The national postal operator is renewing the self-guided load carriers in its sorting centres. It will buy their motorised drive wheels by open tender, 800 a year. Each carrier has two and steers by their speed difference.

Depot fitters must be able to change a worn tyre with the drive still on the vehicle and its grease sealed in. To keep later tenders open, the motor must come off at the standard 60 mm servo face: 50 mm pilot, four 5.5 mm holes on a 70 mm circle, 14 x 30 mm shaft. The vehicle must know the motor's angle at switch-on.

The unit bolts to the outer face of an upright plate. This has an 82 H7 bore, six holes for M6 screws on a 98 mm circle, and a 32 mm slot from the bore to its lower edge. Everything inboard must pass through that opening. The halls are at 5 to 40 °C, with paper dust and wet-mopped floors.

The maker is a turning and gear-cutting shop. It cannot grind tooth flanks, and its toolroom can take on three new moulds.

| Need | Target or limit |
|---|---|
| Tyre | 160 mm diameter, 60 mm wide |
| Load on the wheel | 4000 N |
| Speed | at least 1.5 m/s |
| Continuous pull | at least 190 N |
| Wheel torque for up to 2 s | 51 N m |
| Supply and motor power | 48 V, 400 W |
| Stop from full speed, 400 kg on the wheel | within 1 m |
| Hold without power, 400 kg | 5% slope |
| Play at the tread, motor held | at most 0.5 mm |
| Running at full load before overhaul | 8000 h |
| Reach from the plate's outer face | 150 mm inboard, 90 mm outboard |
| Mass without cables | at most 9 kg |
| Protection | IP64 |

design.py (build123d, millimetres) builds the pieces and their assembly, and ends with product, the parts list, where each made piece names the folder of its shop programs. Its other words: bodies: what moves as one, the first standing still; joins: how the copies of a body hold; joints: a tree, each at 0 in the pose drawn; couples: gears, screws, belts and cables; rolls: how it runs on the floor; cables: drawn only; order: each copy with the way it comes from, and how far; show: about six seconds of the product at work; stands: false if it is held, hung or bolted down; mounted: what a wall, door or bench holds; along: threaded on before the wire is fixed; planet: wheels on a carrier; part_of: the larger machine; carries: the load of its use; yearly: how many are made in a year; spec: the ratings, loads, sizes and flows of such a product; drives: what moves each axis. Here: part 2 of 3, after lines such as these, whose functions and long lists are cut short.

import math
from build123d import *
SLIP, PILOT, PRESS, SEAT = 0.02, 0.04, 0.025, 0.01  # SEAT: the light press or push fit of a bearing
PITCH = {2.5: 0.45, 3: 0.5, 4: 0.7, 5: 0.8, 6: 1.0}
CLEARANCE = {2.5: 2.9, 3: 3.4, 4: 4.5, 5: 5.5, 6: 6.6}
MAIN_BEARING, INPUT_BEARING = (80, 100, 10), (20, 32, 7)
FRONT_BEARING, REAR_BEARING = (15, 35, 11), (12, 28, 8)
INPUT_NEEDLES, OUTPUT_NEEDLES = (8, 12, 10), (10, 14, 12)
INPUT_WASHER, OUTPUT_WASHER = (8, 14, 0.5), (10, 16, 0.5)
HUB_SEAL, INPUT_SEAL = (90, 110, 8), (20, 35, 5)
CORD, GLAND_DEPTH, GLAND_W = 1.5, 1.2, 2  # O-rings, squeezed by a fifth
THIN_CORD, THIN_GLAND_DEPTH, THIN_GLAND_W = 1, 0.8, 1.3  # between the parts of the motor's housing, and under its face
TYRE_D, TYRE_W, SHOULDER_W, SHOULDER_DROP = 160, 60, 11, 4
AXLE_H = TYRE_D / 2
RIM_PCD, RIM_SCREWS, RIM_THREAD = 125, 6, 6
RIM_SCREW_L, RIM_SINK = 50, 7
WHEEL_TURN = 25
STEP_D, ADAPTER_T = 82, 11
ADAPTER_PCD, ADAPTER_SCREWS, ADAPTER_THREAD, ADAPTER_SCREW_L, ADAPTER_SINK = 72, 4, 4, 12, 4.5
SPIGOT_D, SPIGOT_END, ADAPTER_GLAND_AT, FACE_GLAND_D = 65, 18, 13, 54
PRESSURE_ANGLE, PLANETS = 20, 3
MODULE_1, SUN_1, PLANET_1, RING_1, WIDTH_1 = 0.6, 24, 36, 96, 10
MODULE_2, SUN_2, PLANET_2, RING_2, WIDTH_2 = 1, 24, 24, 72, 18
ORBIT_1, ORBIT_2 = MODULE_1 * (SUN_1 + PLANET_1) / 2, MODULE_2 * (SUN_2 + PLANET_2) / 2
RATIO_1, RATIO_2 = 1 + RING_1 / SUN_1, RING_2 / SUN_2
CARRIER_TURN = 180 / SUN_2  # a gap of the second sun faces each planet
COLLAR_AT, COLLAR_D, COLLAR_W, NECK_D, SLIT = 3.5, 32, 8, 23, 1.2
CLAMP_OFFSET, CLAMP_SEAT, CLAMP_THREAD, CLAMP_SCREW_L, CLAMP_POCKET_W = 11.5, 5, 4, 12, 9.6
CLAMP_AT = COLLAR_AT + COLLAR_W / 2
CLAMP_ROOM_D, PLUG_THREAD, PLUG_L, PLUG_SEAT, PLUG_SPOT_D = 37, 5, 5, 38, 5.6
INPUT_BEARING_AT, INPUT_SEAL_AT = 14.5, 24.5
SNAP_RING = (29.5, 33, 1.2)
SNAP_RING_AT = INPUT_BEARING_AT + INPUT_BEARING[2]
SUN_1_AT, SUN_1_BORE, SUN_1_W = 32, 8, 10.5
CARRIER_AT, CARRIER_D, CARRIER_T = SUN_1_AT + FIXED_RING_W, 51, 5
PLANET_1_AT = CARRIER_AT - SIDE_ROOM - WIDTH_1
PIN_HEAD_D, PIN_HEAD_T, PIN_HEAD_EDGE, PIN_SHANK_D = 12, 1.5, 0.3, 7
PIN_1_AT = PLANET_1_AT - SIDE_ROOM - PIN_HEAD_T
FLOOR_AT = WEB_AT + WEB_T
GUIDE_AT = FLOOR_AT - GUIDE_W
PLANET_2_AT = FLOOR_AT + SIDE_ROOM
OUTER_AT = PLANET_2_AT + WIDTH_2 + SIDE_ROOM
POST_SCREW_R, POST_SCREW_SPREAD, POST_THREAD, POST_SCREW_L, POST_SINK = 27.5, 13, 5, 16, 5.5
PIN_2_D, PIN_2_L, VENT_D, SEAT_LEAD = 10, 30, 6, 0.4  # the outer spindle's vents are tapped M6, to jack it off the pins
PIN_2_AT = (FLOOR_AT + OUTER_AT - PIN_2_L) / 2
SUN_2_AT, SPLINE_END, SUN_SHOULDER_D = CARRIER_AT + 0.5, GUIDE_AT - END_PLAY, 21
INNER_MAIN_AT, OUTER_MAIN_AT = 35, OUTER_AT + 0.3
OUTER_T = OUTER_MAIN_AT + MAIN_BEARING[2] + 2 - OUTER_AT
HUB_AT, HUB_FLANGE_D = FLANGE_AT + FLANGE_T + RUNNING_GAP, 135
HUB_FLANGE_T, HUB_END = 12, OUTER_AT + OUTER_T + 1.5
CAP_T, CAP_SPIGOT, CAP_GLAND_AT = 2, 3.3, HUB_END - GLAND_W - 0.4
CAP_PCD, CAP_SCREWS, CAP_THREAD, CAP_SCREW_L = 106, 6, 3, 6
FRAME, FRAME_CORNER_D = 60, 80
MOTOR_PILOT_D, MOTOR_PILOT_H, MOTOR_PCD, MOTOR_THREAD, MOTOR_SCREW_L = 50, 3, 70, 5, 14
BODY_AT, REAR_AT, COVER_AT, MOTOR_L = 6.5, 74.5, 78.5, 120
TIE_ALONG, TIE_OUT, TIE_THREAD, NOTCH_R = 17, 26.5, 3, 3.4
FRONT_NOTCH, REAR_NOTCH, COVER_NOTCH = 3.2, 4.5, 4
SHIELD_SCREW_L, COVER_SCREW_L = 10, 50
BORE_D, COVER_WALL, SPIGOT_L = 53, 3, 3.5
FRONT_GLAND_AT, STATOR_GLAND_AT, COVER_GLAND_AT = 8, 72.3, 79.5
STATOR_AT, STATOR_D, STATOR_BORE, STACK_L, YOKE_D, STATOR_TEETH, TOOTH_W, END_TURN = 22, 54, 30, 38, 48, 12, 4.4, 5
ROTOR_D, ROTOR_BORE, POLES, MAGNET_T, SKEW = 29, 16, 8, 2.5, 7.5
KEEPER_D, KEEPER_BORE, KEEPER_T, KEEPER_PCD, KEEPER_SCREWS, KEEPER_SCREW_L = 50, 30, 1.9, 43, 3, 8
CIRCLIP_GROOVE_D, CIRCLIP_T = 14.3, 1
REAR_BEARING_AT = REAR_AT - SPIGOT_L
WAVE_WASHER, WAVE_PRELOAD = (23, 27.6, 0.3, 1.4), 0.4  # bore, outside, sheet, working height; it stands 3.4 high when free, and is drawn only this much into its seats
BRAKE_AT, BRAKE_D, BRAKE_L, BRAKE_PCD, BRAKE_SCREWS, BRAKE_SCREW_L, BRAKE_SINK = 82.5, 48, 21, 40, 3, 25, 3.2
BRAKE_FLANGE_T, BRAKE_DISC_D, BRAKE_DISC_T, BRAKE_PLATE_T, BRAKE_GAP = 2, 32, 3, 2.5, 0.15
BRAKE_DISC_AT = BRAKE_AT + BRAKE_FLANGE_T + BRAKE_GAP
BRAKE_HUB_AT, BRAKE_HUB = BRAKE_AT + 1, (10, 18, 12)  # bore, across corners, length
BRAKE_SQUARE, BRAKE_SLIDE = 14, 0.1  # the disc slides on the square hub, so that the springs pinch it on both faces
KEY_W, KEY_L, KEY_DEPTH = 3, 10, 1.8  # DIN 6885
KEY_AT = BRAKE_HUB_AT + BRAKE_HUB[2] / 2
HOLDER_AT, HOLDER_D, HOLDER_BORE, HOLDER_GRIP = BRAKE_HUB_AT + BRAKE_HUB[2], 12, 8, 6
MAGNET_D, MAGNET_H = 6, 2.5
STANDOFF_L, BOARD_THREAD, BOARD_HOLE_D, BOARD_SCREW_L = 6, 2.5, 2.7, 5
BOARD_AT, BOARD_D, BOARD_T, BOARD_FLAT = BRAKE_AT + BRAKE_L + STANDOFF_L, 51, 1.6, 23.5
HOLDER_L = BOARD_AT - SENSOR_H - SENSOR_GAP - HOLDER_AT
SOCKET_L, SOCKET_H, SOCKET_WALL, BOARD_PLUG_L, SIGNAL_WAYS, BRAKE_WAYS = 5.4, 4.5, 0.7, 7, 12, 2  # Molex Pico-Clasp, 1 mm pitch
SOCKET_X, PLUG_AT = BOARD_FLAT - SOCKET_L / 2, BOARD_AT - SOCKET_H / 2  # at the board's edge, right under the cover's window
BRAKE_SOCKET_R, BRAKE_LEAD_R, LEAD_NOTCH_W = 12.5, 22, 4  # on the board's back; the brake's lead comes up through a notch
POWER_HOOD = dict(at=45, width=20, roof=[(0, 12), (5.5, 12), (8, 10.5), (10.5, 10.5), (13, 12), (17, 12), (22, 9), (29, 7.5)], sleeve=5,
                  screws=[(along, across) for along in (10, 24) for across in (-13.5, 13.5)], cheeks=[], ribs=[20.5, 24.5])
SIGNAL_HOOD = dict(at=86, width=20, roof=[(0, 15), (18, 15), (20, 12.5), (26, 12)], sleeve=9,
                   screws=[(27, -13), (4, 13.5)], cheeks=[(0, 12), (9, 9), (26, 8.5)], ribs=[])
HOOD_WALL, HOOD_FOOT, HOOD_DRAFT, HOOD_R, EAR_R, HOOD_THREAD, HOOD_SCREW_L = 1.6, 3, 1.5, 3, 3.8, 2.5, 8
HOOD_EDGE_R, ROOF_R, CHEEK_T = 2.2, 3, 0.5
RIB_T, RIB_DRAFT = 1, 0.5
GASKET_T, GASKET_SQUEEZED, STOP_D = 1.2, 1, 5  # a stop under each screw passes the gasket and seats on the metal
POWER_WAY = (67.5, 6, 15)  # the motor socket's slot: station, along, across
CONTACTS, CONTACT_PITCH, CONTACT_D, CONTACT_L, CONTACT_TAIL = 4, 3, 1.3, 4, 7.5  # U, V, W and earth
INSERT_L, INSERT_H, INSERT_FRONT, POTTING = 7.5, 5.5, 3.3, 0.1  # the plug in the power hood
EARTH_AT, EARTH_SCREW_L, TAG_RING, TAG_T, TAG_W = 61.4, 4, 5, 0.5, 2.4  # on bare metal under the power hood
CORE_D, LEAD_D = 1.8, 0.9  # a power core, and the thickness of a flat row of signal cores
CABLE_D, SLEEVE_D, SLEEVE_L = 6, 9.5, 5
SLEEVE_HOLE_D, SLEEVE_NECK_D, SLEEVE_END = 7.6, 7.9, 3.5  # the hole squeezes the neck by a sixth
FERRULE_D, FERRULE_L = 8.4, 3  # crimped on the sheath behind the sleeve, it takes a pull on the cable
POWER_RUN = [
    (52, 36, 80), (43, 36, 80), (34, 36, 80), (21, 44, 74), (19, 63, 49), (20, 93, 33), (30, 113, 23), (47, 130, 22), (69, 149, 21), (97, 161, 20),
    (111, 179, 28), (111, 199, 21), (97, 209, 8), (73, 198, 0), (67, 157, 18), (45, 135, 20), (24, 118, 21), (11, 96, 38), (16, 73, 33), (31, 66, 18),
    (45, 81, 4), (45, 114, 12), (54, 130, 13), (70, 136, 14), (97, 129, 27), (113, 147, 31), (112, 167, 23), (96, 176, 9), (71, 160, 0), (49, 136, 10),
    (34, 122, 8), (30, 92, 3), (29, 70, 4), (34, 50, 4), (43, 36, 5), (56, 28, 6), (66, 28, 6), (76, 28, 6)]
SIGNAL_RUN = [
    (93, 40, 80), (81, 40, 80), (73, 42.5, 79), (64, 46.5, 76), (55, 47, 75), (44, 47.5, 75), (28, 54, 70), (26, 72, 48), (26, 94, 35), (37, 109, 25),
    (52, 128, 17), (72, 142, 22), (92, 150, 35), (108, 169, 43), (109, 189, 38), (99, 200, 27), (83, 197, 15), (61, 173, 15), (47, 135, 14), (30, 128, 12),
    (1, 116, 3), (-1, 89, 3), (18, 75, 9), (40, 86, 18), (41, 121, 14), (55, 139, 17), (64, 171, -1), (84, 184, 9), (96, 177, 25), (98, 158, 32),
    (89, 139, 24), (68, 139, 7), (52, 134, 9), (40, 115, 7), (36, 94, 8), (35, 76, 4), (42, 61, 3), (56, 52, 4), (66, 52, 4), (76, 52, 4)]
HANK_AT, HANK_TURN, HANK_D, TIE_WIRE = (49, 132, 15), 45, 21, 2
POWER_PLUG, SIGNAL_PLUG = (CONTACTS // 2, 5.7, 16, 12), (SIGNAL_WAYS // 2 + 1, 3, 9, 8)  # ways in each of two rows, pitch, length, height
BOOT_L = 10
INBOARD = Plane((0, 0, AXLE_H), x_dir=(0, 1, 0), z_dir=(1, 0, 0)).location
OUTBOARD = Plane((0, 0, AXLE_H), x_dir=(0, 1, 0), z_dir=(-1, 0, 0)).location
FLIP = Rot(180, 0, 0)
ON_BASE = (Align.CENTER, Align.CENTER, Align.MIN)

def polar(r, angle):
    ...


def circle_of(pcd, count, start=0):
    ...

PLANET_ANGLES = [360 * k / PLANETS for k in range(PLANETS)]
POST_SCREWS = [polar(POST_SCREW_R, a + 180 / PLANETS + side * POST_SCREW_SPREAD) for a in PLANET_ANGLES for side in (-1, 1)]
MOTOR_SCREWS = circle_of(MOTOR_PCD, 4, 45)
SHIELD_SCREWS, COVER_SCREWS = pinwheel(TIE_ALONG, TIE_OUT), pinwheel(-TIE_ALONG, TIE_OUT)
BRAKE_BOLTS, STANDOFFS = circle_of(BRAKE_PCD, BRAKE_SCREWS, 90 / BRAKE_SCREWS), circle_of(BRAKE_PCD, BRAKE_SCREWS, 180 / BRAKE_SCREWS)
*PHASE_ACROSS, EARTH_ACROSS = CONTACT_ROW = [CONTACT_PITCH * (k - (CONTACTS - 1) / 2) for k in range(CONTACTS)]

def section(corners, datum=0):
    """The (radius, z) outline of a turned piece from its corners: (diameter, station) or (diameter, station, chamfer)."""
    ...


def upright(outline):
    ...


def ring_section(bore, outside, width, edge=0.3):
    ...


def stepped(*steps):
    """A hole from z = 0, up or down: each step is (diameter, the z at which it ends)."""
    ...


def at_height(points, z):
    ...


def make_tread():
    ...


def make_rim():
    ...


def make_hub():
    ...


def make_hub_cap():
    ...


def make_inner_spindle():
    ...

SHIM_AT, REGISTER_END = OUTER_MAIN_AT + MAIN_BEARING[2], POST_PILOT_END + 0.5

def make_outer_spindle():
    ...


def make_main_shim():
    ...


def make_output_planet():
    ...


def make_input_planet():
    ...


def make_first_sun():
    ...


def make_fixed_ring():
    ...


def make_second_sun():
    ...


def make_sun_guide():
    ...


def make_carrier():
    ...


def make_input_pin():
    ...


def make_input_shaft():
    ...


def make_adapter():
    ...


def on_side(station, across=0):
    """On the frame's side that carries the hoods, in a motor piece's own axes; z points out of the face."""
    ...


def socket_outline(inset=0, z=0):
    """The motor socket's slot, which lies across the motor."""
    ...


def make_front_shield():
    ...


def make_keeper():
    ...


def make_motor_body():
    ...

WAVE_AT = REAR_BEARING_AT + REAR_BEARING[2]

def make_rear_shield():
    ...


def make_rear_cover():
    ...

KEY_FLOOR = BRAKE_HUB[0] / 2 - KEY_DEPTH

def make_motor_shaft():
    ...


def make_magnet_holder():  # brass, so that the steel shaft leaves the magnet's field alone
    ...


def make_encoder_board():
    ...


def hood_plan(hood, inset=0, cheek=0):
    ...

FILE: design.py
def hood_ears(hood):
    with BuildSketch() as ears:
        for along, across in hood["screws"]:
            inner = min(along, hood["roof"][-1][0] - EAR_R - 1.2), math.copysign(hood["width"] / 2 - EAR_R - 0.5, across)
            with Locations(((along + inner[0]) / 2, (across + inner[1]) / 2)):
                SlotCenterToCenter(math.dist((along, across), inner), 2 * EAR_R, rotation=math.degrees(math.atan2(across - inner[1], along - inner[0])))
    return ears.sketch


def hood_dome(hood, inset=0):
    """The hood's drafted outside under its roof line, or the room in it."""
    roof = [(along, height - inset) for along, height in hood["roof"]]
    with BuildSketch(Plane.XZ) as side:
        Polygon((0, 0), (roof[-1][0], 0), *roof[::-1], align=None)
        fillet(side.vertices().sort_by(Axis.X)[2:-2], ROOF_R)
    with BuildPart() as dome:
        extrude(hood_plan(hood, inset), roof[0][1], taper=HOOD_DRAFT)
        extrude(side.sketch, hood["width"], both=True, mode=Mode.INTERSECT)
        walls, tops = ([f for f in dome.faces() if test(f.normal_at().Z)] for test in (lambda z: 0 < z < 0.1, lambda z: z > 0.1))
        fillet([e for top in tops for e in top.edges() if any(e in wall.edges() for wall in walls)], HOOD_EDGE_R - inset)
    return dome.part


def hood_cheeks(hood):
    """The lower part of each side stands out, up to a sloping crease."""
    crease = hood["cheeks"]
    with BuildPart() as cheeks:
        extrude(hood_plan(hood, cheek=CHEEK_T), crease[0][1], taper=HOOD_DRAFT)
        extrude(upright([(0, 0), (crease[-1][0], 0), *crease[::-1]]), hood["width"], both=True, mode=Mode.INTERSECT)
    return cheeks.part


def hood_room(hood):
    """The room in a hood, less the ribs that cradle its plug insert."""
    with BuildPart() as room:
        add(hood_dome(hood, HOOD_WALL))
        for along in hood["ribs"]:
            with BuildSketch() as rib:
                with Locations((along, 0)):
                    Rectangle(RIB_T, hood["width"])
            with BuildSketch() as cradle:
                with Locations((along, 0)):
                    Rectangle(2 * RIB_T, POWER_WAY[2] + 2 * POTTING)
            extrude(rib.sketch, hood["roof"][0][1], taper=-RIB_DRAFT, mode=Mode.SUBTRACT)
            extrude(cradle.sketch, INSERT_H, taper=RIB_DRAFT)
    return room.part


def sleeve_hole(hood):
    with BuildPart() as hole:
        with BuildSketch(Plane((HOOD_WALL + 1, 0, hood["sleeve"]), z_dir=(-1, 0, 0))):
            Circle(SLEEVE_HOLE_D / 2)
        extrude(amount=FRAME)
    return hole.part


def cable_hood(hood):
    with BuildPart() as shell:
        add(hood_dome(hood))
        extrude(hood_ears(hood), HOOD_FOOT, taper=HOOD_DRAFT)
        if hood["cheeks"]:
            add(hood_cheeks(hood))
        add(hood_room(hood), mode=Mode.SUBTRACT)
        add(sleeve_hole(hood), mode=Mode.SUBTRACT)
        with Locations(*at_height(hood["screws"], -GASKET_SQUEEZED)):
            add(stepped((STOP_D, GASKET_SQUEEZED)))
            add(stepped((CLEARANCE[HOOD_THREAD], GASKET_SQUEEZED + HOOD_FOOT)), mode=Mode.SUBTRACT)
    return shell.part


def gasket_outline(hood):
    with BuildSketch() as outline:
        add([hood_plan(hood), hood_ears(hood)])
        add(hood_plan(hood, HOOD_WALL + 0.4), mode=Mode.SUBTRACT)
        with Locations(*hood["screws"]):
            Circle(STOP_D / 2 + 0.1, mode=Mode.SUBTRACT)
    return outline.sketch


def make_power_hood():
    return cable_hood(POWER_HOOD)


def make_signal_hood():
    return cable_hood(SIGNAL_HOOD)


def make_power_gasket():
    with BuildPart() as gasket:
        extrude(gasket_outline(POWER_HOOD), GASKET_T)
    return gasket.part


def make_signal_gasket():
    with BuildPart() as gasket:
        extrude(gasket_outline(SIGNAL_HOOD), GASKET_T)
    return gasket.part


# Bought parts

def turned(outline):
    with BuildPart() as part:
        revolve(upright(outline), Axis.Z)
    return part.part


def make_cap_screw(d, length):  # ISO 4762
    head, key = {3: (5.5, 2.5), 4: (7, 3), 5: (8.5, 4), 6: (10, 5)}[d]
    with BuildPart() as screw:
        revolve(upright(section([(0, -length), (d, -length, 0.12 * d), (d, 0), (head, 0), (head, d, 0.08 * d), (0, d)])), Axis.Z)
        with BuildSketch(Plane.XY.offset(d)):
            RegularPolygon(key / 2, 6, major_radius=False)
        extrude(amount=-0.55 * d, mode=Mode.SUBTRACT)
    return screw.part


def domed_head(d, length, head, rim, crown, height):
    with BuildSketch(Plane.XZ) as half:
        with BuildLine():
            Polyline((crown / 2, height), (0, height), (0, -length), (0.38 * d, -length), (d / 2, 0.12 * d - length), (d / 2, 0), (head / 2, 0), (head / 2, rim))
            RadiusArc((head / 2, rim), (crown / 2, height), -0.6 * head)
        make_face()
    return half.sketch


def make_button_screw(length):  # ISO 7380, M3
    with BuildPart() as screw:
        revolve(domed_head(3, length, 5.7, 0.3, 2.6, 1.65), Axis.Z)
        with BuildSketch(Plane.XY.offset(0.5)):
            RegularPolygon(1, 6, major_radius=False)
        extrude(amount=2, mode=Mode.SUBTRACT)
    return screw.part


def make_pan_screw(length):  # ISO 7045, M2.5
    with BuildPart() as screw:
        revolve(domed_head(2.5, length, 5, 0.9, 2.9, 2.1), Axis.Z)
        with BuildSketch(Plane.XY.offset(0.8)):
            Rectangle(2.6, 0.6)
            Rectangle(0.6, 2.6)
        extrude(amount=2, mode=Mode.SUBTRACT)
    return screw.part


def make_access_plug():  # ISO 4026
    with BuildPart() as plug:
        revolve(upright(section([(0, -PLUG_L), (PLUG_THREAD, -PLUG_L, 0.5), (PLUG_THREAD, 0), (0, 0)])), Axis.Z)
        with BuildSketch():
            RegularPolygon(PLUG_THREAD / 4, 6, major_radius=False)
        extrude(amount=-2, mode=Mode.SUBTRACT)
    return plug.part


def make_standoff():
    with BuildPart() as standoff:
        with BuildSketch():
            RegularPolygon(BOARD_THREAD, 6, major_radius=False)
        extrude(amount=STANDOFF_L)
        add(stepped((BOARD_THREAD, -STANDOFF_L)))
        with Locations((0, 0, STANDOFF_L)):
            add(stepped((BOARD_THREAD, 1.5 - STANDOFF_L)), mode=Mode.SUBTRACT)
    return standoff.part


def ball_track(d, width):
    """Corners of the groove in which the balls tie the two rings of a small bearing together."""
    return [(d, 0.3 * width), (d - 0.14 * width, 0.42 * width), (d - 0.14 * width, 0.58 * width), (d, 0.7 * width)]


def make_inner_ring(bore, outside, width):
    land = bore + 0.32 * (outside - bore)
    return turned(section([(bore, 0, 0.3), (land, 0), *ball_track(land, width), (land, width), (bore, width, 0.3)]))


def make_outer_ring(bore, outside, width):  # with the balls and shields
    inside, land = bore + 0.32 * (outside - bore) + 0.1, outside - 0.32 * (outside - bore)
    return turned(section([(inside, 0.3), (land, 0.3), (land, 0), (outside, 0, 0.3), (outside, width, 0.3), (land, width), (land, width - 0.3), (inside, width - 0.3), *ball_track(inside, width)[::-1]]))


BALL_CIRCLE, BALL_D, BALLS = (MAIN_BEARING[0] + MAIN_BEARING[1]) / 2, 5, 33


def main_ring(bore, outside):
    width = MAIN_BEARING[2]
    with BuildPart() as ring:
        with BuildSketch(Plane.XZ):
            Polygon(*ring_section(bore, outside, width, 0.4), align=None)
            with Locations((BALL_CIRCLE / 2, width / 2)):
                Circle(0.52 * BALL_D, mode=Mode.SUBTRACT)
        revolve(axis=Axis.Z)
    return ring.part


def make_main_inner_ring():
    return main_ring(MAIN_BEARING[0], BALL_CIRCLE - 0.6 * BALL_D)


def make_main_outer_ring():
    return main_ring(BALL_CIRCLE + 0.6 * BALL_D, MAIN_BEARING[1])


def make_main_balls():
    middle = MAIN_BEARING[2] / 2
    with BuildPart() as balls:
        with BuildSketch(Plane.XZ):  # the cage
            with Locations((BALL_CIRCLE / 2, middle + 0.2 * BALL_D)):
                Rectangle(0.35 * BALL_D, 0.8 * BALL_D)
        revolve(axis=Axis.Z)
        with Locations((0, 0, middle)):
            with PolarLocations(BALL_CIRCLE / 2, BALLS):
                Sphere(BALL_D / 2)
    return balls.part


NEEDLE_D, CUP_WALL = 1.5, 0.5


def make_needle_cup(bore, outside, width):
    with BuildPart() as cup:
        Cylinder(outside / 2, width)
        fillet(cup.edges().filter_by(GeomType.CIRCLE), 0.8 * CUP_WALL)
        Cylinder(outside / 2 - CUP_WALL, width - 2 * CUP_WALL, mode=Mode.SUBTRACT)
        Cylinder(bore / 2 + 0.2 * NEEDLE_D, width, mode=Mode.SUBTRACT)
    return cup.part


def make_needles(bore, width, count):
    middle, room = (bore + NEEDLE_D) / 2, width - 2 * CUP_WALL
    with BuildPart() as needles:
        Cylinder(middle + 0.25 * NEEDLE_D, room - 0.2)  # the cage
        Cylinder(middle - 0.2 * NEEDLE_D, room, mode=Mode.SUBTRACT)
        with PolarLocations(middle, count):
            Cylinder(NEEDLE_D / 2 - 0.01, room - 0.4 * NEEDLE_D - 0.6)
    return needles.part


def make_washer(bore, outside, thickness):  # DIN 988
    with BuildPart() as washer:
        with BuildSketch():
            Circle(outside / 2)
            Circle(bore / 2 + 0.05, mode=Mode.SUBTRACT)
        extrude(amount=thickness)
    return washer.part


def make_output_pin():  # h6, as the needles run on it
    return turned(section([(0, 0), (PIN_2_D, 0, 0.6), (PIN_2_D, PIN_2_L, 0.8), (0, PIN_2_L)]))


def make_lip_seal(bore, outside, width, garter=True):  # the air side on z = 0
    r, room = bore / 2, (outside - bore) / 2
    case = [(0.93, 0), (1, 0.1), (1, 0.9), (0.93, 1), (0.76, 1), (0.72, 0.95), (0.72, 0.28)]
    lip = [(0.3, 0.28), (0.25, 0.42), (0.3, 0.56), (0.3, 0.76), (0.36, 0.8), (0.36, 0.88), (0.3, 0.95), (0.23, 0.95), (0, 0.72), (0.2, 0.28), (0.22, 0)]
    with BuildPart() as seal:
        with BuildSketch(Plane.XZ):
            Polygon(*[(r + a * room, b * width) for a, b in case], *[(r + a * width, b * width) for a, b in lip], align=None)
            if garter:
                with Locations((r + 0.34 * width, 0.66 * width)):
                    Circle(0.07 * width)
        revolve(axis=Axis.Z)
    return seal.part


def make_o_ring(mean_d, cord):  # on the middle of its groove
    with BuildPart() as ring:
        Torus(mean_d / 2, cord / 2)
    return ring.part


def make_snap_ring():
    with BuildPart() as ring:
        with BuildSketch():
            Circle(SNAP_RING[1] / 2)
            Circle(SNAP_RING[0] / 2, mode=Mode.SUBTRACT)
            Rectangle(5, SNAP_RING[1], align=(Align.CENTER, Align.MAX), mode=Mode.SUBTRACT)
        extrude(amount=SNAP_RING[2])
    return ring.part


def make_circlip():  # DIN 471
    inner, band, lug, gap = CIRCLIP_GROOVE_D / 2, 2.2, 3.6, 3.3
    with BuildPart() as clip:
        with BuildSketch():
            with Locations((0, 0.2 * band)):
                Circle(inner + 0.8 * band)
            Rectangle(3 * gap, inner + lug, align=(Align.CENTER, Align.MAX))
            Circle(inner + lug, mode=Mode.INTERSECT)
            Circle(inner, mode=Mode.SUBTRACT)
            Rectangle(gap, inner + 2 * lug, align=(Align.CENTER, Align.MAX), mode=Mode.SUBTRACT)
            with Locations((-gap, -8.4), (gap, -8.4)):
                Circle(0.85, mode=Mode.SUBTRACT)
        extrude(amount=CIRCLIP_T)
    return clip.part


def make_wave_washer():
    bore, outside, sheet, height = WAVE_WASHER
    wave = lambda d: Edge.make_spline([(*polar(d / 2, a), (height + WAVE_PRELOAD - sheet) / 2 * (1 + math.cos(math.radians(3 * a)))) for a in range(0, 360, 10)], periodic=True)
    with BuildPart() as washer:
        extrude(Face.make_surface_from_curves(wave(bore), wave(outside)), amount=sheet, dir=(0, 0, 1))
    return washer.part


def make_key():
    with BuildPart() as key:
        with BuildSketch():
            SlotOverall(KEY_L, KEY_W)
        extrude(amount=KEY_W)
        chamfer(key.edges().group_by(Axis.Z)[0] + key.edges().group_by(Axis.Z)[-1], 0.2)
    return key.part


def make_stator_stack():
    with BuildPart() as stack:
        with BuildSketch():
            Circle(STATOR_BORE / 2 + 1.2)
            Circle(STATOR_BORE / 2, mode=Mode.SUBTRACT)
            with PolarLocations(STATOR_BORE / 2, STATOR_TEETH, 180 / STATOR_TEETH):
                Rectangle(4, 1.6, mode=Mode.SUBTRACT)  # slot mouths
            with PolarLocations((STATOR_BORE + YOKE_D) / 4 + 0.5, STATOR_TEETH):
                Rectangle((YOKE_D - STATOR_BORE) / 2, TOOTH_W)
            add(Circle(STATOR_D / 2, mode=Mode.PRIVATE) - Circle(YOKE_D / 2, mode=Mode.PRIVATE))
        extrude(amount=STACK_L)
    return stack.part


def make_stator_windings():
    inner, outer, end = STATOR_BORE + 3, YOKE_D - 0.4, STACK_L + END_TURN
    with BuildPart() as windings:
        revolve(upright(section([(inner, -END_TURN, 1.5), (outer, -END_TURN, 1.5), (outer, end, 1), (inner, end, 1)])), Axis.Z)
        with PolarLocations(YOKE_D / 2, STATOR_TEETH):
            Box(YOKE_D / 2, TOOTH_W + 0.1, STACK_L, align=ON_BASE, mode=Mode.SUBTRACT)
        with PolarLocations(YOKE_D / 2, STATOR_TEETH, 180 / STATOR_TEETH):
            Box(YOKE_D / 2, 0.6, 3 * STACK_L, mode=Mode.SUBTRACT)  # between the coils
        revolve(upright(section([(inner + 3, end), (outer - 3, end), (outer - 3, end + 1.5), (inner + 3, end + 1.5)])), Axis.Z)  # the star ring
    return windings.part


def make_rotor():  # two rows of magnets, offset against cogging
    row = STACK_L / 2
    with BuildPart() as rotor:
        revolve(upright(section([(ROTOR_BORE, 0, 0.5), (ROTOR_D, 0), (ROTOR_D, STACK_L), (ROTOR_BORE, STACK_L, 0.5)])), Axis.Z)
        for k in range(2):
            with BuildSketch(Plane.XY.offset(k * row)):
                with PolarLocations(ROTOR_D / 2, POLES, k * SKEW):
                    Rectangle(2 * MAGNET_T, 1.6)
            extrude(amount=row, mode=Mode.SUBTRACT)
    return rotor.part


def make_brake_body():  # friction flange, spacer sleeves, armature and coil body; drawn released
    plate_at = BRAKE_FLANGE_T + BRAKE_DISC_T + 2 * BRAKE_GAP
    with BuildPart() as brake:
        Cylinder(BRAKE_D / 2, BRAKE_FLANGE_T, align=ON_BASE)
        with Locations((0, 0, plate_at)):
            Cylinder(BRAKE_D / 2 - 0.5, BRAKE_PLATE_T, align=ON_BASE)
        with Locations((0, 0, plate_at + BRAKE_PLATE_T)):
            Cylinder(BRAKE_D / 2, BRAKE_L - plate_at - BRAKE_PLATE_T, align=ON_BASE)
        with Locations(*BRAKE_BOLTS):
            Cylinder(2.75, BRAKE_L, align=ON_BASE)
        Cylinder(BRAKE_HUB[1] / 2 + 0.5, BRAKE_L, align=ON_BASE, mode=Mode.SUBTRACT)
        with Locations(*at_height(BRAKE_BOLTS, BRAKE_L)):
            add(stepped((6, -BRAKE_SINK), (3.2, -BRAKE_L)), mode=Mode.SUBTRACT)
        with Locations(*at_height(STANDOFFS, BRAKE_L)):
            add(stepped((BOARD_THREAD, -STANDOFF_L - 1.5)), mode=Mode.SUBTRACT)
    return brake.part


def make_brake_hub():  # the keyway lies under a corner of the square
    bore, corners, length = BRAKE_HUB
    with BuildPart() as hub:
        revolve(upright(ring_section(bore, corners, length, 0.4)), Axis.Z)
        Box(BRAKE_SQUARE, BRAKE_SQUARE, length, rotation=(0, 0, 45), align=ON_BASE, mode=Mode.INTERSECT)
        Box(KEY_FLOOR + KEY_W + 0.2, KEY_W + SLIP, length, align=(Align.MIN, Align.CENTER, Align.MIN), mode=Mode.SUBTRACT)
    return hub.part


def make_brake_disc():  # its hole passes over the magnet holder, so that the brake comes off and the encoder keeps its zero
    with BuildPart() as disc:
        with BuildSketch():
            Circle(BRAKE_DISC_D / 2)
            RectangleRounded(BRAKE_SQUARE + BRAKE_SLIDE, BRAKE_SQUARE + BRAKE_SLIDE, 1, rotation=45, mode=Mode.SUBTRACT)
        extrude(amount=BRAKE_DISC_T)
    return disc.part


def make_magnet():
    return turned(section([(0, 0), (MAGNET_D, 0, 0.2), (MAGNET_D, MAGNET_H, 0.2), (0, MAGNET_H)]))


def make_board_socket(ways):  # its mouth faces +x
    with BuildPart() as socket:
        Box(SOCKET_L, ways + 2, SOCKET_H, align=ON_BASE)
        with Locations((SOCKET_WALL, 0, SOCKET_WALL)):
            Box(SOCKET_L, ways + 2 - 2 * SOCKET_WALL, SOCKET_H - 2 * SOCKET_WALL, align=ON_BASE, mode=Mode.SUBTRACT)
    return socket.part


def make_board_plug(ways):  # as it sits in its socket
    along = (Align.MIN, Align.CENTER, Align.MIN)
    with BuildPart() as plug:
        with Locations((SOCKET_WALL - SOCKET_L / 2, 0, SOCKET_WALL)):
            Box(BOARD_PLUG_L, ways + 2 - 2 * SOCKET_WALL + 2 * PRESS, SOCKET_H - 2 * SOCKET_WALL, align=along)
        with Locations((SOCKET_L / 2 + 0.1, 0, SOCKET_H - SOCKET_WALL)):
            Box(BOARD_PLUG_L - SOCKET_L + SOCKET_WALL - 0.1, ways / 2 + 1, SOCKET_WALL, align=along)  # the latch
    return plug.part


def make_motor_socket():  # z = 0 on the motor's side, x along the motor
    floor, wall = GASKET_SQUEEZED - CONTACT_L - 0.2, 0.9
    with BuildPart() as socket:
        extrude(socket_outline(0.05), floor - 2)
        with BuildSketch():  # the flange
            RectangleRounded(POWER_WAY[1] + 1, POWER_WAY[2], 1)
        extrude(amount=GASKET_SQUEEZED)
        extrude(socket_outline(wall, floor), CONTACT_L + 1, mode=Mode.SUBTRACT)
        with Locations((POWER_WAY[1] / 2 - wall, CONTACT_PITCH, floor)):  # the key
            Box(1.2, 0.8, CONTACT_L, align=ON_BASE)
        with Locations(*[(0, across, floor) for across in CONTACT_ROW]):
            Cylinder(CONTACT_D / 2, CONTACT_L - 0.5, align=ON_BASE)
        with Locations(*[(0, across, -CONTACT_TAIL) for across in PHASE_ACROSS]):  # crimp barrels
            Cylinder(CORE_D / 2 + 0.2, CONTACT_TAIL + floor, align=ON_BASE)
    return socket.part


def make_hood_insert():  # z = 0 on the socket's flange; the cores enter its front
    with BuildPart() as insert:
        with BuildSketch():
            with Locations((INSERT_L / 2 - INSERT_FRONT, 0)):
                RectangleRounded(INSERT_L, POWER_WAY[2], 1)
        extrude(amount=INSERT_H)
        extrude(socket_outline(1), -CONTACT_L)
        with Locations((POWER_WAY[1] / 2 - 1, CONTACT_PITCH, -CONTACT_L)):  # the keyway
            Box(1.2, 1, CONTACT_L, align=ON_BASE, mode=Mode.SUBTRACT)
        with Locations(*[(0, across, -CONTACT_L) for across in CONTACT_ROW]):
            Cylinder(CONTACT_D / 2, CONTACT_L, align=ON_BASE, mode=Mode.SUBTRACT)
    return insert.part


def make_cable_sleeve():  # z = 0 on the hood's front, +z into the hood
    inside = HOOD_WALL + 0.4
    return turned(section([
        (CABLE_D, -SLEEVE_L), (SLEEVE_D - 1.5, -SLEEVE_L), (SLEEVE_D, -2), (SLEEVE_D, 0), (SLEEVE_NECK_D, 0), (SLEEVE_NECK_D, inside),
        (SLEEVE_HOLE_D + 1, inside), (SLEEVE_HOLE_D, SLEEVE_END), (CABLE_D, SLEEVE_END)]))


def make_ferrule():
    return turned(ring_section(CABLE_D, FERRULE_D, FERRULE_L, 0.2))


def make_earth_tag():  # the tail of the socket's earth contact; +x runs into the socket's flange
    with BuildPart() as tag:
        with BuildSketch():
            Circle(TAG_RING / 2)
            Rectangle(POWER_WAY[0] - (POWER_WAY[1] + 1) / 2 - EARTH_AT, TAG_W, align=(Align.MIN, Align.CENTER))
            Circle(HOOD_THREAD / 2 + 0.1, mode=Mode.SUBTRACT)
        extrude(amount=TAG_T)
    return tag.part


def make_cable_plug(ways, pitch, length, height):  # the cable enters its boot at the origin, along +x
    with BuildPart() as plug:
        with BuildSketch(Plane.YZ):
            Circle(CABLE_D / 2 + 0.6)
        with BuildSketch(Plane.YZ.offset(BOOT_L)):
            RectangleRounded(ways * pitch - 1, height - 0.5, 2)
        loft()
        with Locations((BOOT_L, 0, 0)):
            Box(length, ways * pitch + 1, height, align=(Align.MIN, Align.CENTER, Align.CENTER))
        with BuildSketch(Plane.YZ.offset(BOOT_L + length)):
            with GridLocations(pitch, pitch, ways, 2):
                RectangleRounded(0.85 * pitch, 0.85 * pitch, 0.15 * pitch)
                Rectangle(0.4 * pitch, 0.4 * pitch, mode=Mode.SUBTRACT)
        extrude(amount=1.6 * pitch)
        with BuildSketch(Plane.XZ):  # the latch, which also keys the plug
            with Locations((BOOT_L + length / 2, height / 2)):
                Polygon((0, 0), (2, 0), (2, 1.5), (length / 2 + pitch, 1.5), (length / 2 + pitch, 2.7), (-3, 3.5), (-3, 2.3), (0, 1.8), align=None)
        extrude(amount=2, both=True)
    return plug.part


def make_hank_tie():  # wound twice round the hank, its ends twisted together
    r = (HANK_D + TIE_WIRE) / 2
    with BuildPart() as tie:
        with Locations((0, 0, -0.6 * TIE_WIRE), (0, 0, 0.6 * TIE_WIRE)):
            Torus(r, TIE_WIRE / 2)
        with Locations((0, -r - 1.2, 0)):
            Box(1.5 * TIE_WIRE, 3.4, 2.4 * TIE_WIRE)
    return tie.part


def outboard(station, x=0, y=0, turn=0):
    return OUTBOARD * Pos(x, y, station) * Rot(0, 0, turn)


def inboard(station, x=0, y=0):
    return INBOARD * Pos(x, y, station)


def on_wheel(station, x=0, y=0):
    return OUTBOARD * Rot(0, 0, WHEEL_TURN) * Pos(x, y, station)


def first_planets(station):
    return [outboard(station, *polar(ORBIT_1, a + CARRIER_TURN), a + CARRIER_TURN) for a in PLANET_ANGLES]


def second_planets(station):
    return [outboard(station, *polar(ORBIT_2, a), a) for a in PLANET_ANGLES]


def on_hood(hood, along=0, across=0, height=0):
    return INBOARD * on_side(hood["at"] + along, across) * Pos(0, 0, GASKET_SQUEEZED + height)


HOODS = (POWER_HOOD, SIGNAL_HOOD)
ON_BOARD = outboard(-BOARD_AT)
AT_SIGNAL_SOCKET, AT_BRAKE_SOCKET = ON_BOARD * Pos(SOCKET_X, 0), inboard(BOARD_AT + BOARD_T, 0, BRAKE_SOCKET_R) * Rot(0, 0, 90)
AT_MOTOR_SOCKET, AT_EARTH = INBOARD * on_side(POWER_WAY[0]), INBOARD * on_side(EARTH_AT, EARTH_ACROSS)

if __name__ == "__main__":
    output_planet, input_planet, input_pin, output_pin = make_output_planet(), make_input_planet(), make_input_pin(), make_output_pin()
    main_inner, main_outer, main_balls = make_main_inner_ring(), make_main_outer_ring(), make_main_balls()
    input_cup, input_needles, input_washer = make_needle_cup(*INPUT_NEEDLES), make_needles(*INPUT_NEEDLES[::2], 15), make_washer(*INPUT_WASHER)
    output_cup, output_needles, output_washer = make_needle_cup(*OUTPUT_NEEDLES), make_needles(*OUTPUT_NEEDLES[::2], 18), make_washer(*OUTPUT_WASHER)
    rim_screw, post_screw = make_cap_screw(RIM_THREAD, RIM_SCREW_L), make_cap_screw(POST_THREAD, POST_SCREW_L)
    adapter_screw, motor_screw = make_cap_screw(ADAPTER_THREAD, ADAPTER_SCREW_L), make_cap_screw(MOTOR_THREAD, MOTOR_SCREW_L)
    shield_screw, cover_screw, brake_screw = (make_cap_screw(TIE_THREAD, length) for length in (SHIELD_SCREW_L, COVER_SCREW_L, BRAKE_SCREW_L))
    cap_screw, keeper_screw = make_button_screw(CAP_SCREW_L), make_button_screw(KEEPER_SCREW_L)
    hood_screw, board_screw, standoff, sleeve = make_pan_screw(HOOD_SCREW_L), make_pan_screw(BOARD_SCREW_L), make_standoff(), make_cable_sleeve()
    assembly = Compound(children=[
        outboard(ADAPTER_T) * make_inner_spindle(),  # Inner spindle-1
        outboard(OUTER_AT) * make_outer_spindle(),  # Outer spindle-1
        *[outboard(OUTER_AT + OUTER_T - POST_SINK, *p) * post_screw for p in POST_SCREWS],  # Post screw
        *[outboard(at) * main_inner for at in (INNER_MAIN_AT, OUTER_MAIN_AT)],  # Main bearing inner ring
        *[outboard(at) * main_outer for at in (INNER_MAIN_AT, OUTER_MAIN_AT)],  # Main bearing outer ring
        *[outboard(at) * main_balls for at in (INNER_MAIN_AT, OUTER_MAIN_AT)],  # Main bearing balls
        outboard(SHIM_AT) * make_main_shim(),  # Main shim-1
        on_wheel(HUB_AT) * make_hub(),  # Hub-1
        on_wheel(HUB_AT) * make_lip_seal(*HUB_SEAL),  # Hub seal-1
        on_wheel(HUB_END) * make_hub_cap(),  # Hub cap-1
        on_wheel(CAP_GLAND_AT + GLAND_W / 2) * make_o_ring(MAIN_BEARING[1] - GLAND_DEPTH, CORD),  # Cap O-ring-1
        *[on_wheel(HUB_END + CAP_T, *p) * cap_screw for p in circle_of(CAP_PCD, CAP_SCREWS, 180 / CAP_SCREWS)],  # Cap screw
        on_wheel(HUB_AT) * make_rim(),  # Rim-1
        on_wheel(HUB_AT) * make_tread(),  # Tread-1
        *[on_wheel(HUB_AT + TYRE_W - RIM_SINK, *p) * rim_screw for p in circle_of(RIM_PCD, RIM_SCREWS)],  # Rim screw
        *[place * output_pin for place in second_planets(PIN_2_AT)],  # Output pin
        *[place * output_planet for place in second_planets(PLANET_2_AT)],  # Output planet
        *[place * output_cup for place in second_planets(PLANET_2_AT + WIDTH_2 / 2)],  # Output needle cup
        *[place * output_needles for place in second_planets(PLANET_2_AT + WIDTH_2 / 2)],  # Output needles
        *[place * output_washer for place in second_planets(FLOOR_AT) + second_planets(OUTER_AT - OUTPUT_WASHER[2])],  # Output thrust washer
        outboard(SUN_2_AT, turn=CARRIER_TURN) * make_second_sun(),  # Second sun-1
        outboard(GUIDE_AT) * make_sun_guide(),  # Sun guide-1
        outboard(CARRIER_AT, turn=CARRIER_TURN) * make_carrier(),  # Carrier-1
        *[place * input_pin for place in first_planets(PIN_1_AT)],  # Input pin
        *[place * input_planet for place in first_planets(PLANET_1_AT)],  # Input planet
        *[place * input_cup for place in first_planets(PLANET_1_AT + WIDTH_1 / 2)],  # Input needle cup
        *[place * input_needles for place in first_planets(PLANET_1_AT + WIDTH_1 / 2)],  # Input needles
        *[place * input_washer for place in first_planets(PIN_1_AT + PIN_HEAD_T) + first_planets(CARRIER_AT - INPUT_WASHER[2])],  # Input thrust washer
        outboard(SUN_1_AT) * make_fixed_ring(),  # Fixed ring-1

        outboard(SUN_1_AT) * make_first_sun(),  # First sun-1
        outboard(COLLAR_AT) * make_input_shaft(),  # Input shaft-1
        outboard(CLAMP_AT, CLAMP_OFFSET, CLAMP_SEAT) * Rot(-90, 0, 0) * make_cap_screw(CLAMP_THREAD, CLAMP_SCREW_L),  # Clamp screw-1
        outboard(INPUT_BEARING_AT) * make_inner_ring(*INPUT_BEARING),  # Input bearing inner ring-1
        outboard(INPUT_BEARING_AT) * make_outer_ring(*INPUT_BEARING),  # Input bearing outer ring-1
        outboard(SNAP_RING_AT) * make_snap_ring(),  # Snap ring-1
        outboard(INPUT_SEAL_AT) * make_lip_seal(*INPUT_SEAL, garter=False),  # Input seal-1
        outboard(0) * make_adapter(),  # Adapter-1
        outboard(ADAPTER_GLAND_AT + GLAND_W / 2) * make_o_ring(SPIGOT_D - GLAND_DEPTH, CORD),  # Adapter O-ring-1
        outboard(THIN_GLAND_DEPTH / 2) * make_o_ring(FACE_GLAND_D, THIN_CORD),  # Face O-ring-1
        *[outboard(ADAPTER_SINK, *p) * FLIP * adapter_screw for p in circle_of(ADAPTER_PCD, ADAPTER_SCREWS)],  # Adapter screw
        outboard(CLAMP_AT, CLAMP_OFFSET, PLUG_SEAT) * Rot(-90, 0, 0) * make_access_plug(),  # Access plug-1
        inboard(0) * make_front_shield(),  # Front shield-1
        *[inboard(BODY_AT, *p) * motor_screw for p in MOTOR_SCREWS],  # Motor screw
        inboard(0) * make_inner_ring(*FRONT_BEARING),  # Front bearing inner ring-1
        inboard(0) * make_outer_ring(*FRONT_BEARING),  # Front bearing outer ring-1
        inboard(FRONT_BEARING[2]) * make_keeper(),  # Keeper-1
        *[inboard(FRONT_BEARING[2] + KEEPER_T, *p) * keeper_screw for p in circle_of(KEEPER_PCD, KEEPER_SCREWS)],  # Keeper screw
        inboard(-CIRCLIP_T) * make_circlip(),  # Circlip-1
        inboard(0) * make_motor_shaft(),  # Motor shaft-1
        inboard(STATOR_AT) * make_rotor(),  # Rotor-1
        inboard(STATOR_AT) * make_stator_stack(),  # Stator stack-1
        inboard(STATOR_AT) * make_stator_windings(),  # Stator windings-1
        inboard(BODY_AT) * make_motor_body(),  # Motor body-1
        inboard(REAR_AT) * make_rear_shield(),  # Rear shield-1
        *[inboard(at + THIN_GLAND_W / 2) * make_o_ring(BORE_D - THIN_GLAND_DEPTH, THIN_CORD) for at in (FRONT_GLAND_AT, COVER_GLAND_AT)],  # Housing O-ring
        inboard(STATOR_GLAND_AT + THIN_GLAND_W / 2) * make_o_ring(STATOR_D - THIN_GLAND_DEPTH, THIN_CORD),  # Shield O-ring-1
        *[inboard(FRONT_NOTCH, *p) * FLIP * shield_screw for p in SHIELD_SCREWS],  # Shield screw
        *[inboard(COVER_AT, *p) * shield_screw for p in SHIELD_SCREWS],  # Shield screw
        inboard(REAR_BEARING_AT) * make_inner_ring(*REAR_BEARING),  # Rear bearing inner ring-1
        inboard(REAR_BEARING_AT) * make_outer_ring(*REAR_BEARING),  # Rear bearing outer ring-1
        inboard(WAVE_AT - WAVE_PRELOAD / 2) * make_wave_washer(),  # Wave washer-1
        AT_MOTOR_SOCKET * make_motor_socket(),  # Motor socket-1
        AT_EARTH * make_earth_tag(),  # Earth tag-1
        AT_EARTH * Pos(0, 0, TAG_T) * make_pan_screw(EARTH_SCREW_L),  # Earth screw-1
        inboard(BRAKE_AT) * make_brake_body(),  # Brake body-1
        inboard(BRAKE_HUB_AT) * make_brake_hub(),  # Brake hub-1
        inboard(BRAKE_DISC_AT) * make_brake_disc(),  # Brake disc-1
        inboard(KEY_AT, KEY_FLOOR) * Rot(0, 90, 0) * make_key(),  # Brake key-1
        *[inboard(BRAKE_AT + BRAKE_L - BRAKE_SINK, *p) * brake_screw for p in BRAKE_BOLTS],  # Brake screw
        inboard(HOLDER_AT) * make_magnet_holder(),  # Magnet holder-1
        inboard(HOLDER_AT + HOLDER_L - MAGNET_H) * make_magnet(),  # Encoder magnet-1
        *[inboard(BRAKE_AT + BRAKE_L, *p) * standoff for p in STANDOFFS],  # Standoff
        ON_BOARD * Pos(0, 0, -BOARD_T) * make_encoder_board(),  # Encoder board-1
        AT_SIGNAL_SOCKET * make_board_socket(SIGNAL_WAYS),  # Encoder socket-1
        AT_SIGNAL_SOCKET * make_board_plug(SIGNAL_WAYS),  # Board plug-1
        AT_BRAKE_SOCKET * make_board_socket(BRAKE_WAYS),  # Brake socket-1
        AT_BRAKE_SOCKET * make_board_plug(BRAKE_WAYS),  # Brake plug-1
        *[inboard(BOARD_AT + BOARD_T, *p) * board_screw for p in STANDOFFS],  # Board screw
        inboard(COVER_AT) * make_rear_cover(),  # Rear cover-1
        *[inboard(MOTOR_L - COVER_NOTCH, *p) * cover_screw for p in COVER_SCREWS],  # Cover screw
        on_hood(POWER_HOOD, height=-GASKET_SQUEEZED) * make_power_gasket(),  # Power gasket-1
        on_hood(SIGNAL_HOOD, height=-GASKET_SQUEEZED) * make_signal_gasket(),  # Signal gasket-1
        on_hood(POWER_HOOD) * make_power_hood(),  # Power hood-1
        AT_MOTOR_SOCKET * Pos(0, 0, GASKET_SQUEEZED) * make_hood_insert(),  # Hood insert-1
        on_hood(SIGNAL_HOOD) * make_signal_hood(),  # Signal hood-1
        *[on_hood(hood, height=hood["sleeve"]) * Rot(0, 90, 0) * sleeve for hood in HOODS],  # Cable sleeve
        *[on_hood(hood, SLEEVE_END, height=hood["sleeve"]) * Rot(0, 90, 0) * make_ferrule() for hood in HOODS],  # Cable ferrule
        *[on_hood(hood, *p, HOOD_FOOT) * hood_screw for hood in HOODS for p in hood["screws"][:2]],  # Hood screw
        *[on_hood(POWER_HOOD, *p, HOOD_FOOT) * make_pan_screw(HOOD_SCREW_L) for p in POWER_HOOD["screws"][2:]],  # Tail screw
        Pos(POWER_RUN[-2]) * make_cable_plug(*POWER_PLUG),  # Power plug-1
        Pos(SIGNAL_RUN[-2]) * make_cable_plug(*SIGNAL_PLUG),  # Signal plug-1
        Pos(HANK_AT) * Rot(0, 0, HANK_TURN) * Rot(0, 90, 0) * make_hank_tie(),  # Hank tie-1
    ])


def copies(name, count, first=1):
    return [f"{name}-{k}" for k in range(first, first + count)]


def rings(name, k=1):
    return [f"{name} inner ring-{k}", f"{name} outer ring-{k}"]


def made(folder, material, finish):
    return {"folder": folder, "material": material, "finish": finish}


def bought(name, material, finish, grams, **more):
    return {"bought": name, "material": material, "finish": finish, "grams": grams, **more}


def socket_screw(thread, length, finish="blackened steel"):
    return {"bought": f"ISO4762 M{thread}x{length}", "finish": finish}


def thread(male, d, start, end):
    return {"male": male, "d": d, "pitch": PITCH[d], "from": list(start), "to": list(end)}


def put(names, way=None, travel=40, **more):
    return {"put": [names] if isinstance(names, str) else names, **({"from": way, "travel": travel} if way else {}), **more}


def group(name, *steps):
    return {"group": name, "steps": list(steps)}


def hinge(name, on, place):
    return {"name": name, "type": "hinge", "on": on, "moves": name, "at": list(place.position), "axis": [1, 0, 0]}


def cable(d, finish, *way):
    return {"d": d, "finish": finish, "through": [["frame", list(point), list(Vector(heading).normalized())] for point, heading in way]}


def hank_cable(run):
    """A cable from inside its hood, on a smooth curve that rounds each corner of its run."""
    corners = [Vector(p) for p in run]
    way = [(corners[0], WHEEL_SIDE)]
    for a, b, c, d in zip(corners, corners[1:], corners[2:], corners[3:]):
        way += [((a + 4 * b + c) / 6, c - a), ((a + 23 * b + 23 * c + d) / 48, d + 5 * c - 5 * b - a)]
    return cable(CABLE_D, "black rubber", *way, (corners[-2], MOTOR_SIDE))


def core(colour, across):
    """A core of the power cable, from the end of the sheath to its contact in the hood's insert."""
    in_sheath = Vector(POWER_RUN[0]) + (0, 1 if abs(across) > CONTACT_PITCH else -1, -math.copysign(1, across))
    at_insert = AT_MOTOR_SOCKET * Pos(-INSERT_FRONT, across, GASKET_SQUEEZED + 0.6 * INSERT_H)
    return cable(CORE_D, colour, (in_sheath, MOTOR_SIDE), (at_insert.position, MOTOR_SIDE))


def stator_lead(colour, across, r, sweep):
    """From its pin in the motor socket round the shaft to the star ring, to which it is laced; the loop lets the socket stand out of its slot."""
    bend, ring_at = 3 * CORE_D, STATOR_AT + STACK_L + END_TURN + 1.5
    start = math.degrees(math.asin((bend - across) / (r + bend)))
    below_pin = [(AT_MOTOR_SOCKET * Pos(0, across, z)).position for z in (-CONTACT_TAIL, polar(r + bend, start)[0] - FRAME / 2)]
    on_loop = lambda station, r, angle, dip=0: (inboard(station, *polar(r, angle)).position, (-dip, *polar(1, angle + 90)))
    return cable(CORE_D, colour, *[(point, INWARD) for point in below_pin], on_loop(POWER_WAY[0] + 0.3, r, start),
                 *[on_loop(POWER_WAY[0] + 1, r, angle) for angle in range(60, sweep - 50, 40)], on_loop(ring_at, (STATOR_BORE + YOKE_D) / 4, sweep, 0.4))


def encoder_lead():
    """The signal cores, side by side, folded twice under the hood: 30 mm of slack, and the hood also slides back along the sheath."""
    bend, (x, y, z) = 3 * LEAD_D, SIGNAL_RUN[0]
    rear, front = PLUG_AT - 2, x + 1.5 * bend
    return cable(LEAD_D, "grey plastic", ((x, y, z), MOTOR_SIDE), ((rear, y, z), MOTOR_SIDE), ((rear + bend, y - bend, z), INWARD), ((rear, y - 2 * bend, z), WHEEL_SIDE),
                 ((front, y - 2 * bend, z), WHEEL_SIDE), ((front - bend, y - 3 * bend, z), INWARD), ((front, y - 4 * bend, z), MOTOR_SIDE),
                 ((PLUG_AT - bend, y - 4 * bend, z), MOTOR_SIDE), ((PLUG_AT, y - 5 * bend, z), INWARD), ((AT_SIGNAL_SOCKET * PLUG_BACK).position, INWARD))


def brake_lead():
    """The twin lead from the back of the coil, through the board's notch to its plug."""
    bend, coil, plug = STANDOFF_L / 2, BRAKE_AT + BRAKE_L, (AT_BRAKE_SOCKET * PLUG_BACK).position
    top, across = AXLE_H + BRAKE_LEAD_R, Vector(0, *polar(1, 15))
    in_gap = Vector(coil + bend, 0, top)
    return cable(LEAD_D, "yellow plastic", (in_gap - across * 3 * bend - (bend, 0, 0), MOTOR_SIDE), *[(in_gap - across * k * bend, across) for k in (2, 1)], ((BOARD_AT, 0, top), MOTOR_SIDE),
                 ((plug.X - bend, 0, top), MOTOR_SIDE), ((plug.X, 0, top - bend), BELOW), (plug, BELOW))


GEAR_STEEL, ALLOY_STEEL, ALUMINIUM, BLACK = "case-hardening steel 16MnCr5", "alloy steel 42CrMo4", "aluminium 6061-T6", "#1c1c1e paint"
MOTOR = "frameless servo motor 54 x 38, 12 slots, 8 poles, 48 V 400 W, 12 A, 1.27 N m at 3000 rpm, 3.8 N m peak"
BRAKE = "spring-applied brake 1.3 N m, 24 V 7 W, bore 10, 48 x 21"
MOTOR_SOCKET = "servo motor power socket with earth tag, 4 crimp pins at 3 mm, keyed, 15 A, 125 C"  # 15 A steady, and so 36 A for 3 s
THIN_BEARING = "thin section bearing 80 x 100 x 10, radial, 15 kN"  # static, and 13 kN dynamic; clearance C3
HK0810, HK1012 = "drawn cup needle bearing HK0810, 8 x 12 x 10", "drawn cup needle bearing HK1012, 10 x 14 x 12"
BEARINGS = {"Input bearing": 6804, "Front bearing": 6202, "Rear bearing": 6001}  # the 6202 is sealed, the others shielded
# Losses at rated torque: greased teeth and needles 3.5 %, hub seal (0.6 N m) 3 %, ball bearings 1.5 %, input seal (0.015 N m) 1 %
MOTOR_TORQUE, MOTOR_PEAK, MOTOR_RPM, EFFICIENCY, RATIO = 1.27, 3.8, 3000, 0.9, RATIO_1 * RATIO_2
WHEEL_SIDE, MOTOR_SIDE, HOOD_SIDE, INWARD, ABOVE, BELOW = [-1, 0, 0], [1, 0, 0], [0, 1, 0], [0, -1, 0], [0, 0, 1], [0, 0, -1]
EACH = range(1, PLANETS + 1)
PHASES = ["red plastic", "white plastic", "blue plastic"]
PLUG_BACK = Pos(SOCKET_WALL - SOCKET_L / 2 + BOARD_PLUG_L, 0, SOCKET_H / 2)

product = {
    "name": "Planetary geared drive wheel",
    "yearly": 800,
    "pieces": {
        "Tread": made("tread", "TPU", "#e9e9d2 rubber"),  # 90 Shore A; it gives 0.8 mm, a ninth of its thickness, under 4000 N
        "Rim": made("rim", ALUMINIUM, "aluminium"),
        "Hub": made("hub", ALLOY_STEEL, "steel"),
        "Hub cap": made("hub_cap", ALUMINIUM, "aluminium"),
        "Inner spindle": made("inner_spindle", "steel C45", "steel"),
        "Outer spindle": made("outer_spindle", "steel C45", "steel"),
        "Main shim": made("main_shim", "spring steel", "bright steel"),
        "Output planet": made("output_planet", GEAR_STEEL, "ground steel"),
        "Second sun": made("second_sun", GEAR_STEEL, "ground steel"),
        "Sun guide": made("sun_guide", "phosphor bronze", "bronze"),
        "Carrier": made("carrier", ALLOY_STEEL, "steel"),
        "Input planet": made("input_planet", GEAR_STEEL, "ground steel"),
        "Input pin": made("input_pin", "bearing steel 100Cr6", "ground steel"),
        "Fixed ring": made("fixed_ring", ALLOY_STEEL, "steel"),
        "First sun": made("first_sun", GEAR_STEEL, "ground steel"),
        "Input shaft": made("input_shaft", ALLOY_STEEL, "steel"),
        "Adapter": made("adapter", ALUMINIUM, "#989ca3 anodised aluminium"),
        "Front shield": made("front_shield", ALUMINIUM, BLACK),
        "Keeper": made("keeper", "galvanised steel DX51D", "zinc steel"),
        "Motor body": made("motor_body", "aluminium 6063-T6", BLACK),
        "Rear shield": made("rear_shield", ALUMINIUM, BLACK),
        "Rear cover": made("rear_cover", "aluminium 6063-T6", BLACK),
        "Motor shaft": made("motor_shaft", ALLOY_STEEL, "ground steel"),
        "Magnet holder": made("magnet_holder", "brass C360", "brass"),
        "Encoder board": made("encoder_board", "FR4", "green"),
        "Power hood": made("power_hood", "PA6-GF30", "black plastic"),
        "Signal hood": made("signal_hood", "PA6-GF30", "black plastic"),
        "Power gasket": made("power_gasket", "rubber NBR", "black rubber"),
        "Signal gasket": made("signal_gasket", "rubber NBR", "black rubber"),
        "Stator stack": bought(MOTOR, "laminated silicon steel", "steel", 265),
        "Stator windings": bought(MOTOR, "copper, impregnated", "copper", 150),
        "Rotor": bought(MOTOR, "steel core with neodymium magnets", "nickel", 125),
        "Brake body": bought(BRAKE, "mild steel S235", "zinc steel", 210, threads=[thread(False, BOARD_THREAD, (*p, BRAKE_L), (*p, BRAKE_L - STANDOFF_L - 1.5)) for p in STANDOFFS]),
        "Brake hub": bought(BRAKE, "sintered steel", "steel", 10),
        "Brake disc": bought(BRAKE, "moulded friction lining", "black linings", 4),
        "Main bearing inner ring": bought(THIN_BEARING, "bearing steel", "ground steel", 62),
        "Main bearing outer ring": bought(THIN_BEARING, "bearing steel", "ground steel", 70),
        "Main bearing balls": bought(THIN_BEARING, "steel balls in a brass cage", "brass", 19),
        **{f"{name} {ring} ring": {"bought": f"BEARING {number}"} for name, number in BEARINGS.items() for ring in ("inner", "outer")},
        "Input needle cup": bought(HK0810, "case-hardened sheet steel", "bright steel", 1.9),
        "Input needles": bought(HK0810, "bearing steel 100Cr6 needles in a steel cage", "bright steel", 1.5),
        "Output needle cup": bought(HK1012, "case-hardened sheet steel", "bright steel", 2.6),
        "Output needles": bought(HK1012, "bearing steel 100Cr6 needles in a steel cage", "bright steel", 2.2),
        "Input thrust washer": bought("shim ring 8 x 14 x 0.5, hardened steel, DIN 988", "hardened steel", "steel", 0.4),
        "Output thrust washer": bought("shim ring 10 x 16 x 0.5, hardened steel, DIN 988", "hardened steel", "steel", 0.5),
        "Output pin": bought("hardened dowel pin 10 h6 x 30, steel", "hardened steel, 60 HRC", "ground steel", 18.5),
        "Hub seal": bought("rotary shaft seal 90 x 110 x 8, type A, nbr", "rubber", "black rubber", 55),
        "Input seal": bought("rotary shaft seal 20 x 35 x 5, springless for grease, nbr", "rubber", "black rubber", 5),
        "Cap O-ring": {"bought": "ORING 97x1.5"},
        "Adapter O-ring": {"bought": "ORING 62x1.5"},
        "Face O-ring": {"bought": "ORING 53x1"},
        "Housing O-ring": {"bought": "ORING 51x1"},
        "Shield O-ring": {"bought": "ORING 52x1"},
        "Snap ring": bought("bore circlip SB 32 x 1.2 without lugs, groove 33 x 1.3", "spring steel", "blackened spring steel", 1.5, flexible=True),
        "Circlip": bought("shaft circlip DIN 471 15 x 1, groove 14.3 x 1.1", "spring steel", "blackened spring steel", 0.7, flexible=True),
        "Wave washer": bought("wave spring washer for bearing 6001, 27.6 x 23 x 0.3, 40 N", "spring steel", "bright steel", 0.4, flexible=True),
        "Brake key": bought("parallel key DIN6885 A 3 x 3 x 10, steel C45", "steel C45", "bright steel", 0.7),
        "Encoder magnet": {"bought": "MAGNET 6x2.5"},  # magnetised across its diameter
        "Standoff": bought("male-female hexagon standoff M2.5 x 6 + 6, 5 across flats, brass", "brass", "brass", 1.1,
                           threads=[thread(True, BOARD_THREAD, (0, 0, 0), (0, 0, -STANDOFF_L)), thread(False, BOARD_THREAD, (0, 0, STANDOFF_L), (0, 0, 1.5))]),
        "Encoder socket": bought("board socket Molex Pico-Clasp 202396-1207, 12 ways, keyed, 1 A, 105 C", "PA9T with tinned brass contacts", "ivory plastic", 0.4),
        "Board plug": bought("crimp plug Molex Pico-Clasp 501330-1200, 12 ways, keyed and latched, 1 A", "PBT", "white plastic", 0.2),
        "Brake socket": bought("board socket Molex Pico-Clasp 202396-0207, 2 ways, keyed, 1 A, 105 C", "PA9T with tinned brass contacts", "ivory plastic", 0.1),
        "Brake plug": bought("crimp plug Molex Pico-Clasp 501330-0200, 2 ways, keyed and latched, 1 A", "PBT", "white plastic", 0.1),
        "Motor socket": bought(MOTOR_SOCKET, "PBT with copper alloy contacts", "black plastic", 1),
        "Hood insert": bought("servo motor power plug insert, angled, 4 crimp contacts at 3 mm, keyed, 15 A, 125 C", "PBT with copper alloy contacts", "black plastic", 1.6),
        "Cable sleeve": bought("strain relief grommet for a 6 mm cable, 7.6 mm hole", "rubber", "black rubber", 0.4),
        "Cable ferrule": bought("crimp ferrule for a 6 mm cable, 8.4 x 3", "brass, tinned", "tinned", 0.7),
        "Earth tag": bought(MOTOR_SOCKET, "brass, tinned", "tinned", 0.06),
        "Power plug": bought("cable plug, 4 ways at 5.7 mm, keyed and latched, 23 A, with boot", "PA66", "black plastic", 7),  # 23 A steady, and so 36 A for 3 s
        "Signal plug": bought("cable plug, 14 ways at 3 mm, keyed and latched, 5 A, with boot", "PA66", "black plastic", 4),
        "Hank tie": bought("twist tie, plastic-coated wire", "PVC on soft wire", "black plastic", 0.6, flexible=True),
        # Every screw goes in with medium thread locker, which also seals the access plug
        "Rim screw": socket_screw(RIM_THREAD, RIM_SCREW_L),
        "Post screw": socket_screw(POST_THREAD, POST_SCREW_L),
        "Adapter screw": socket_screw(ADAPTER_THREAD, ADAPTER_SCREW_L),
        "Clamp screw": socket_screw(CLAMP_THREAD, CLAMP_SCREW_L),
        "Motor screw": socket_screw(MOTOR_THREAD, MOTOR_SCREW_L),
        "Shield screw": socket_screw(TIE_THREAD, SHIELD_SCREW_L, "zinc steel"),
        "Cover screw": socket_screw(TIE_THREAD, COVER_SCREW_L, "zinc steel"),
        "Brake screw": socket_screw(TIE_THREAD, BRAKE_SCREW_L),
        "Cap screw": {"bought": f"ISO7380 M3x{CAP_SCREW_L}", "finish": "zinc steel"},
        "Keeper screw": {"bought": f"ISO7380 M3x{KEEPER_SCREW_L}", "finish": "zinc steel"},
        "Earth screw": {"bought": f"ISO7045 M2.5x{EARTH_SCREW_L}", "finish": "zinc steel"},
        "Hood screw": {"bought": f"ISO7045 M2.5x{HOOD_SCREW_L}", "finish": "zinc steel"},
        "Tail screw": {"bought": f"ISO7045 M2.5x{HOOD_SCREW_L}", "finish": "blackened steel"},  # they hold the power hood down over the socket
        "Board screw": {"bought": f"ISO7045 M2.5x{BOARD_SCREW_L}", "finish": "zinc steel"},
        "Access plug": {"bought": f"ISO4026 M{PLUG_THREAD}x{PLUG_L}", "finish": "blackened steel"},
    },
    "bodies": {  # balls, needles and their cages roll between two bodies, and are counted with one of them
        "frame": ["Inner spindle-1"],
        "wheel": ["Hub-1", "Hub seal-1", "Hub cap-1", "Cap O-ring-1", "Rim-1", "Tread-1", *copies("Main bearing outer ring", 2), *copies("Cap screw", CAP_SCREWS), *copies("Rim screw", RIM_SCREWS)],
        **{f"output planet {k}": [f"Output planet-{k}", f"Output needle cup-{k}"] for k in EACH},
        "carrier": ["Carrier-1", "Second sun-1", *copies("Input pin", PLANETS), *copies("Input needles", PLANETS), *copies("Input thrust washer", 2 * PLANETS)],
        **{f"input planet {k}": [f"Input planet-{k}", f"Input needle cup-{k}"] for k in EACH},
        "rotor": ["Motor shaft-1", "Rotor-1", "Input shaft-1", "First sun-1", "Clamp screw-1", "Circlip-1", "Brake hub-1", "Brake disc-1", "Brake key-1", "Magnet holder-1", "Encoder magnet-1",
                  "Input bearing inner ring-1", "Front bearing inner ring-1", "Rear bearing inner ring-1"],
    },
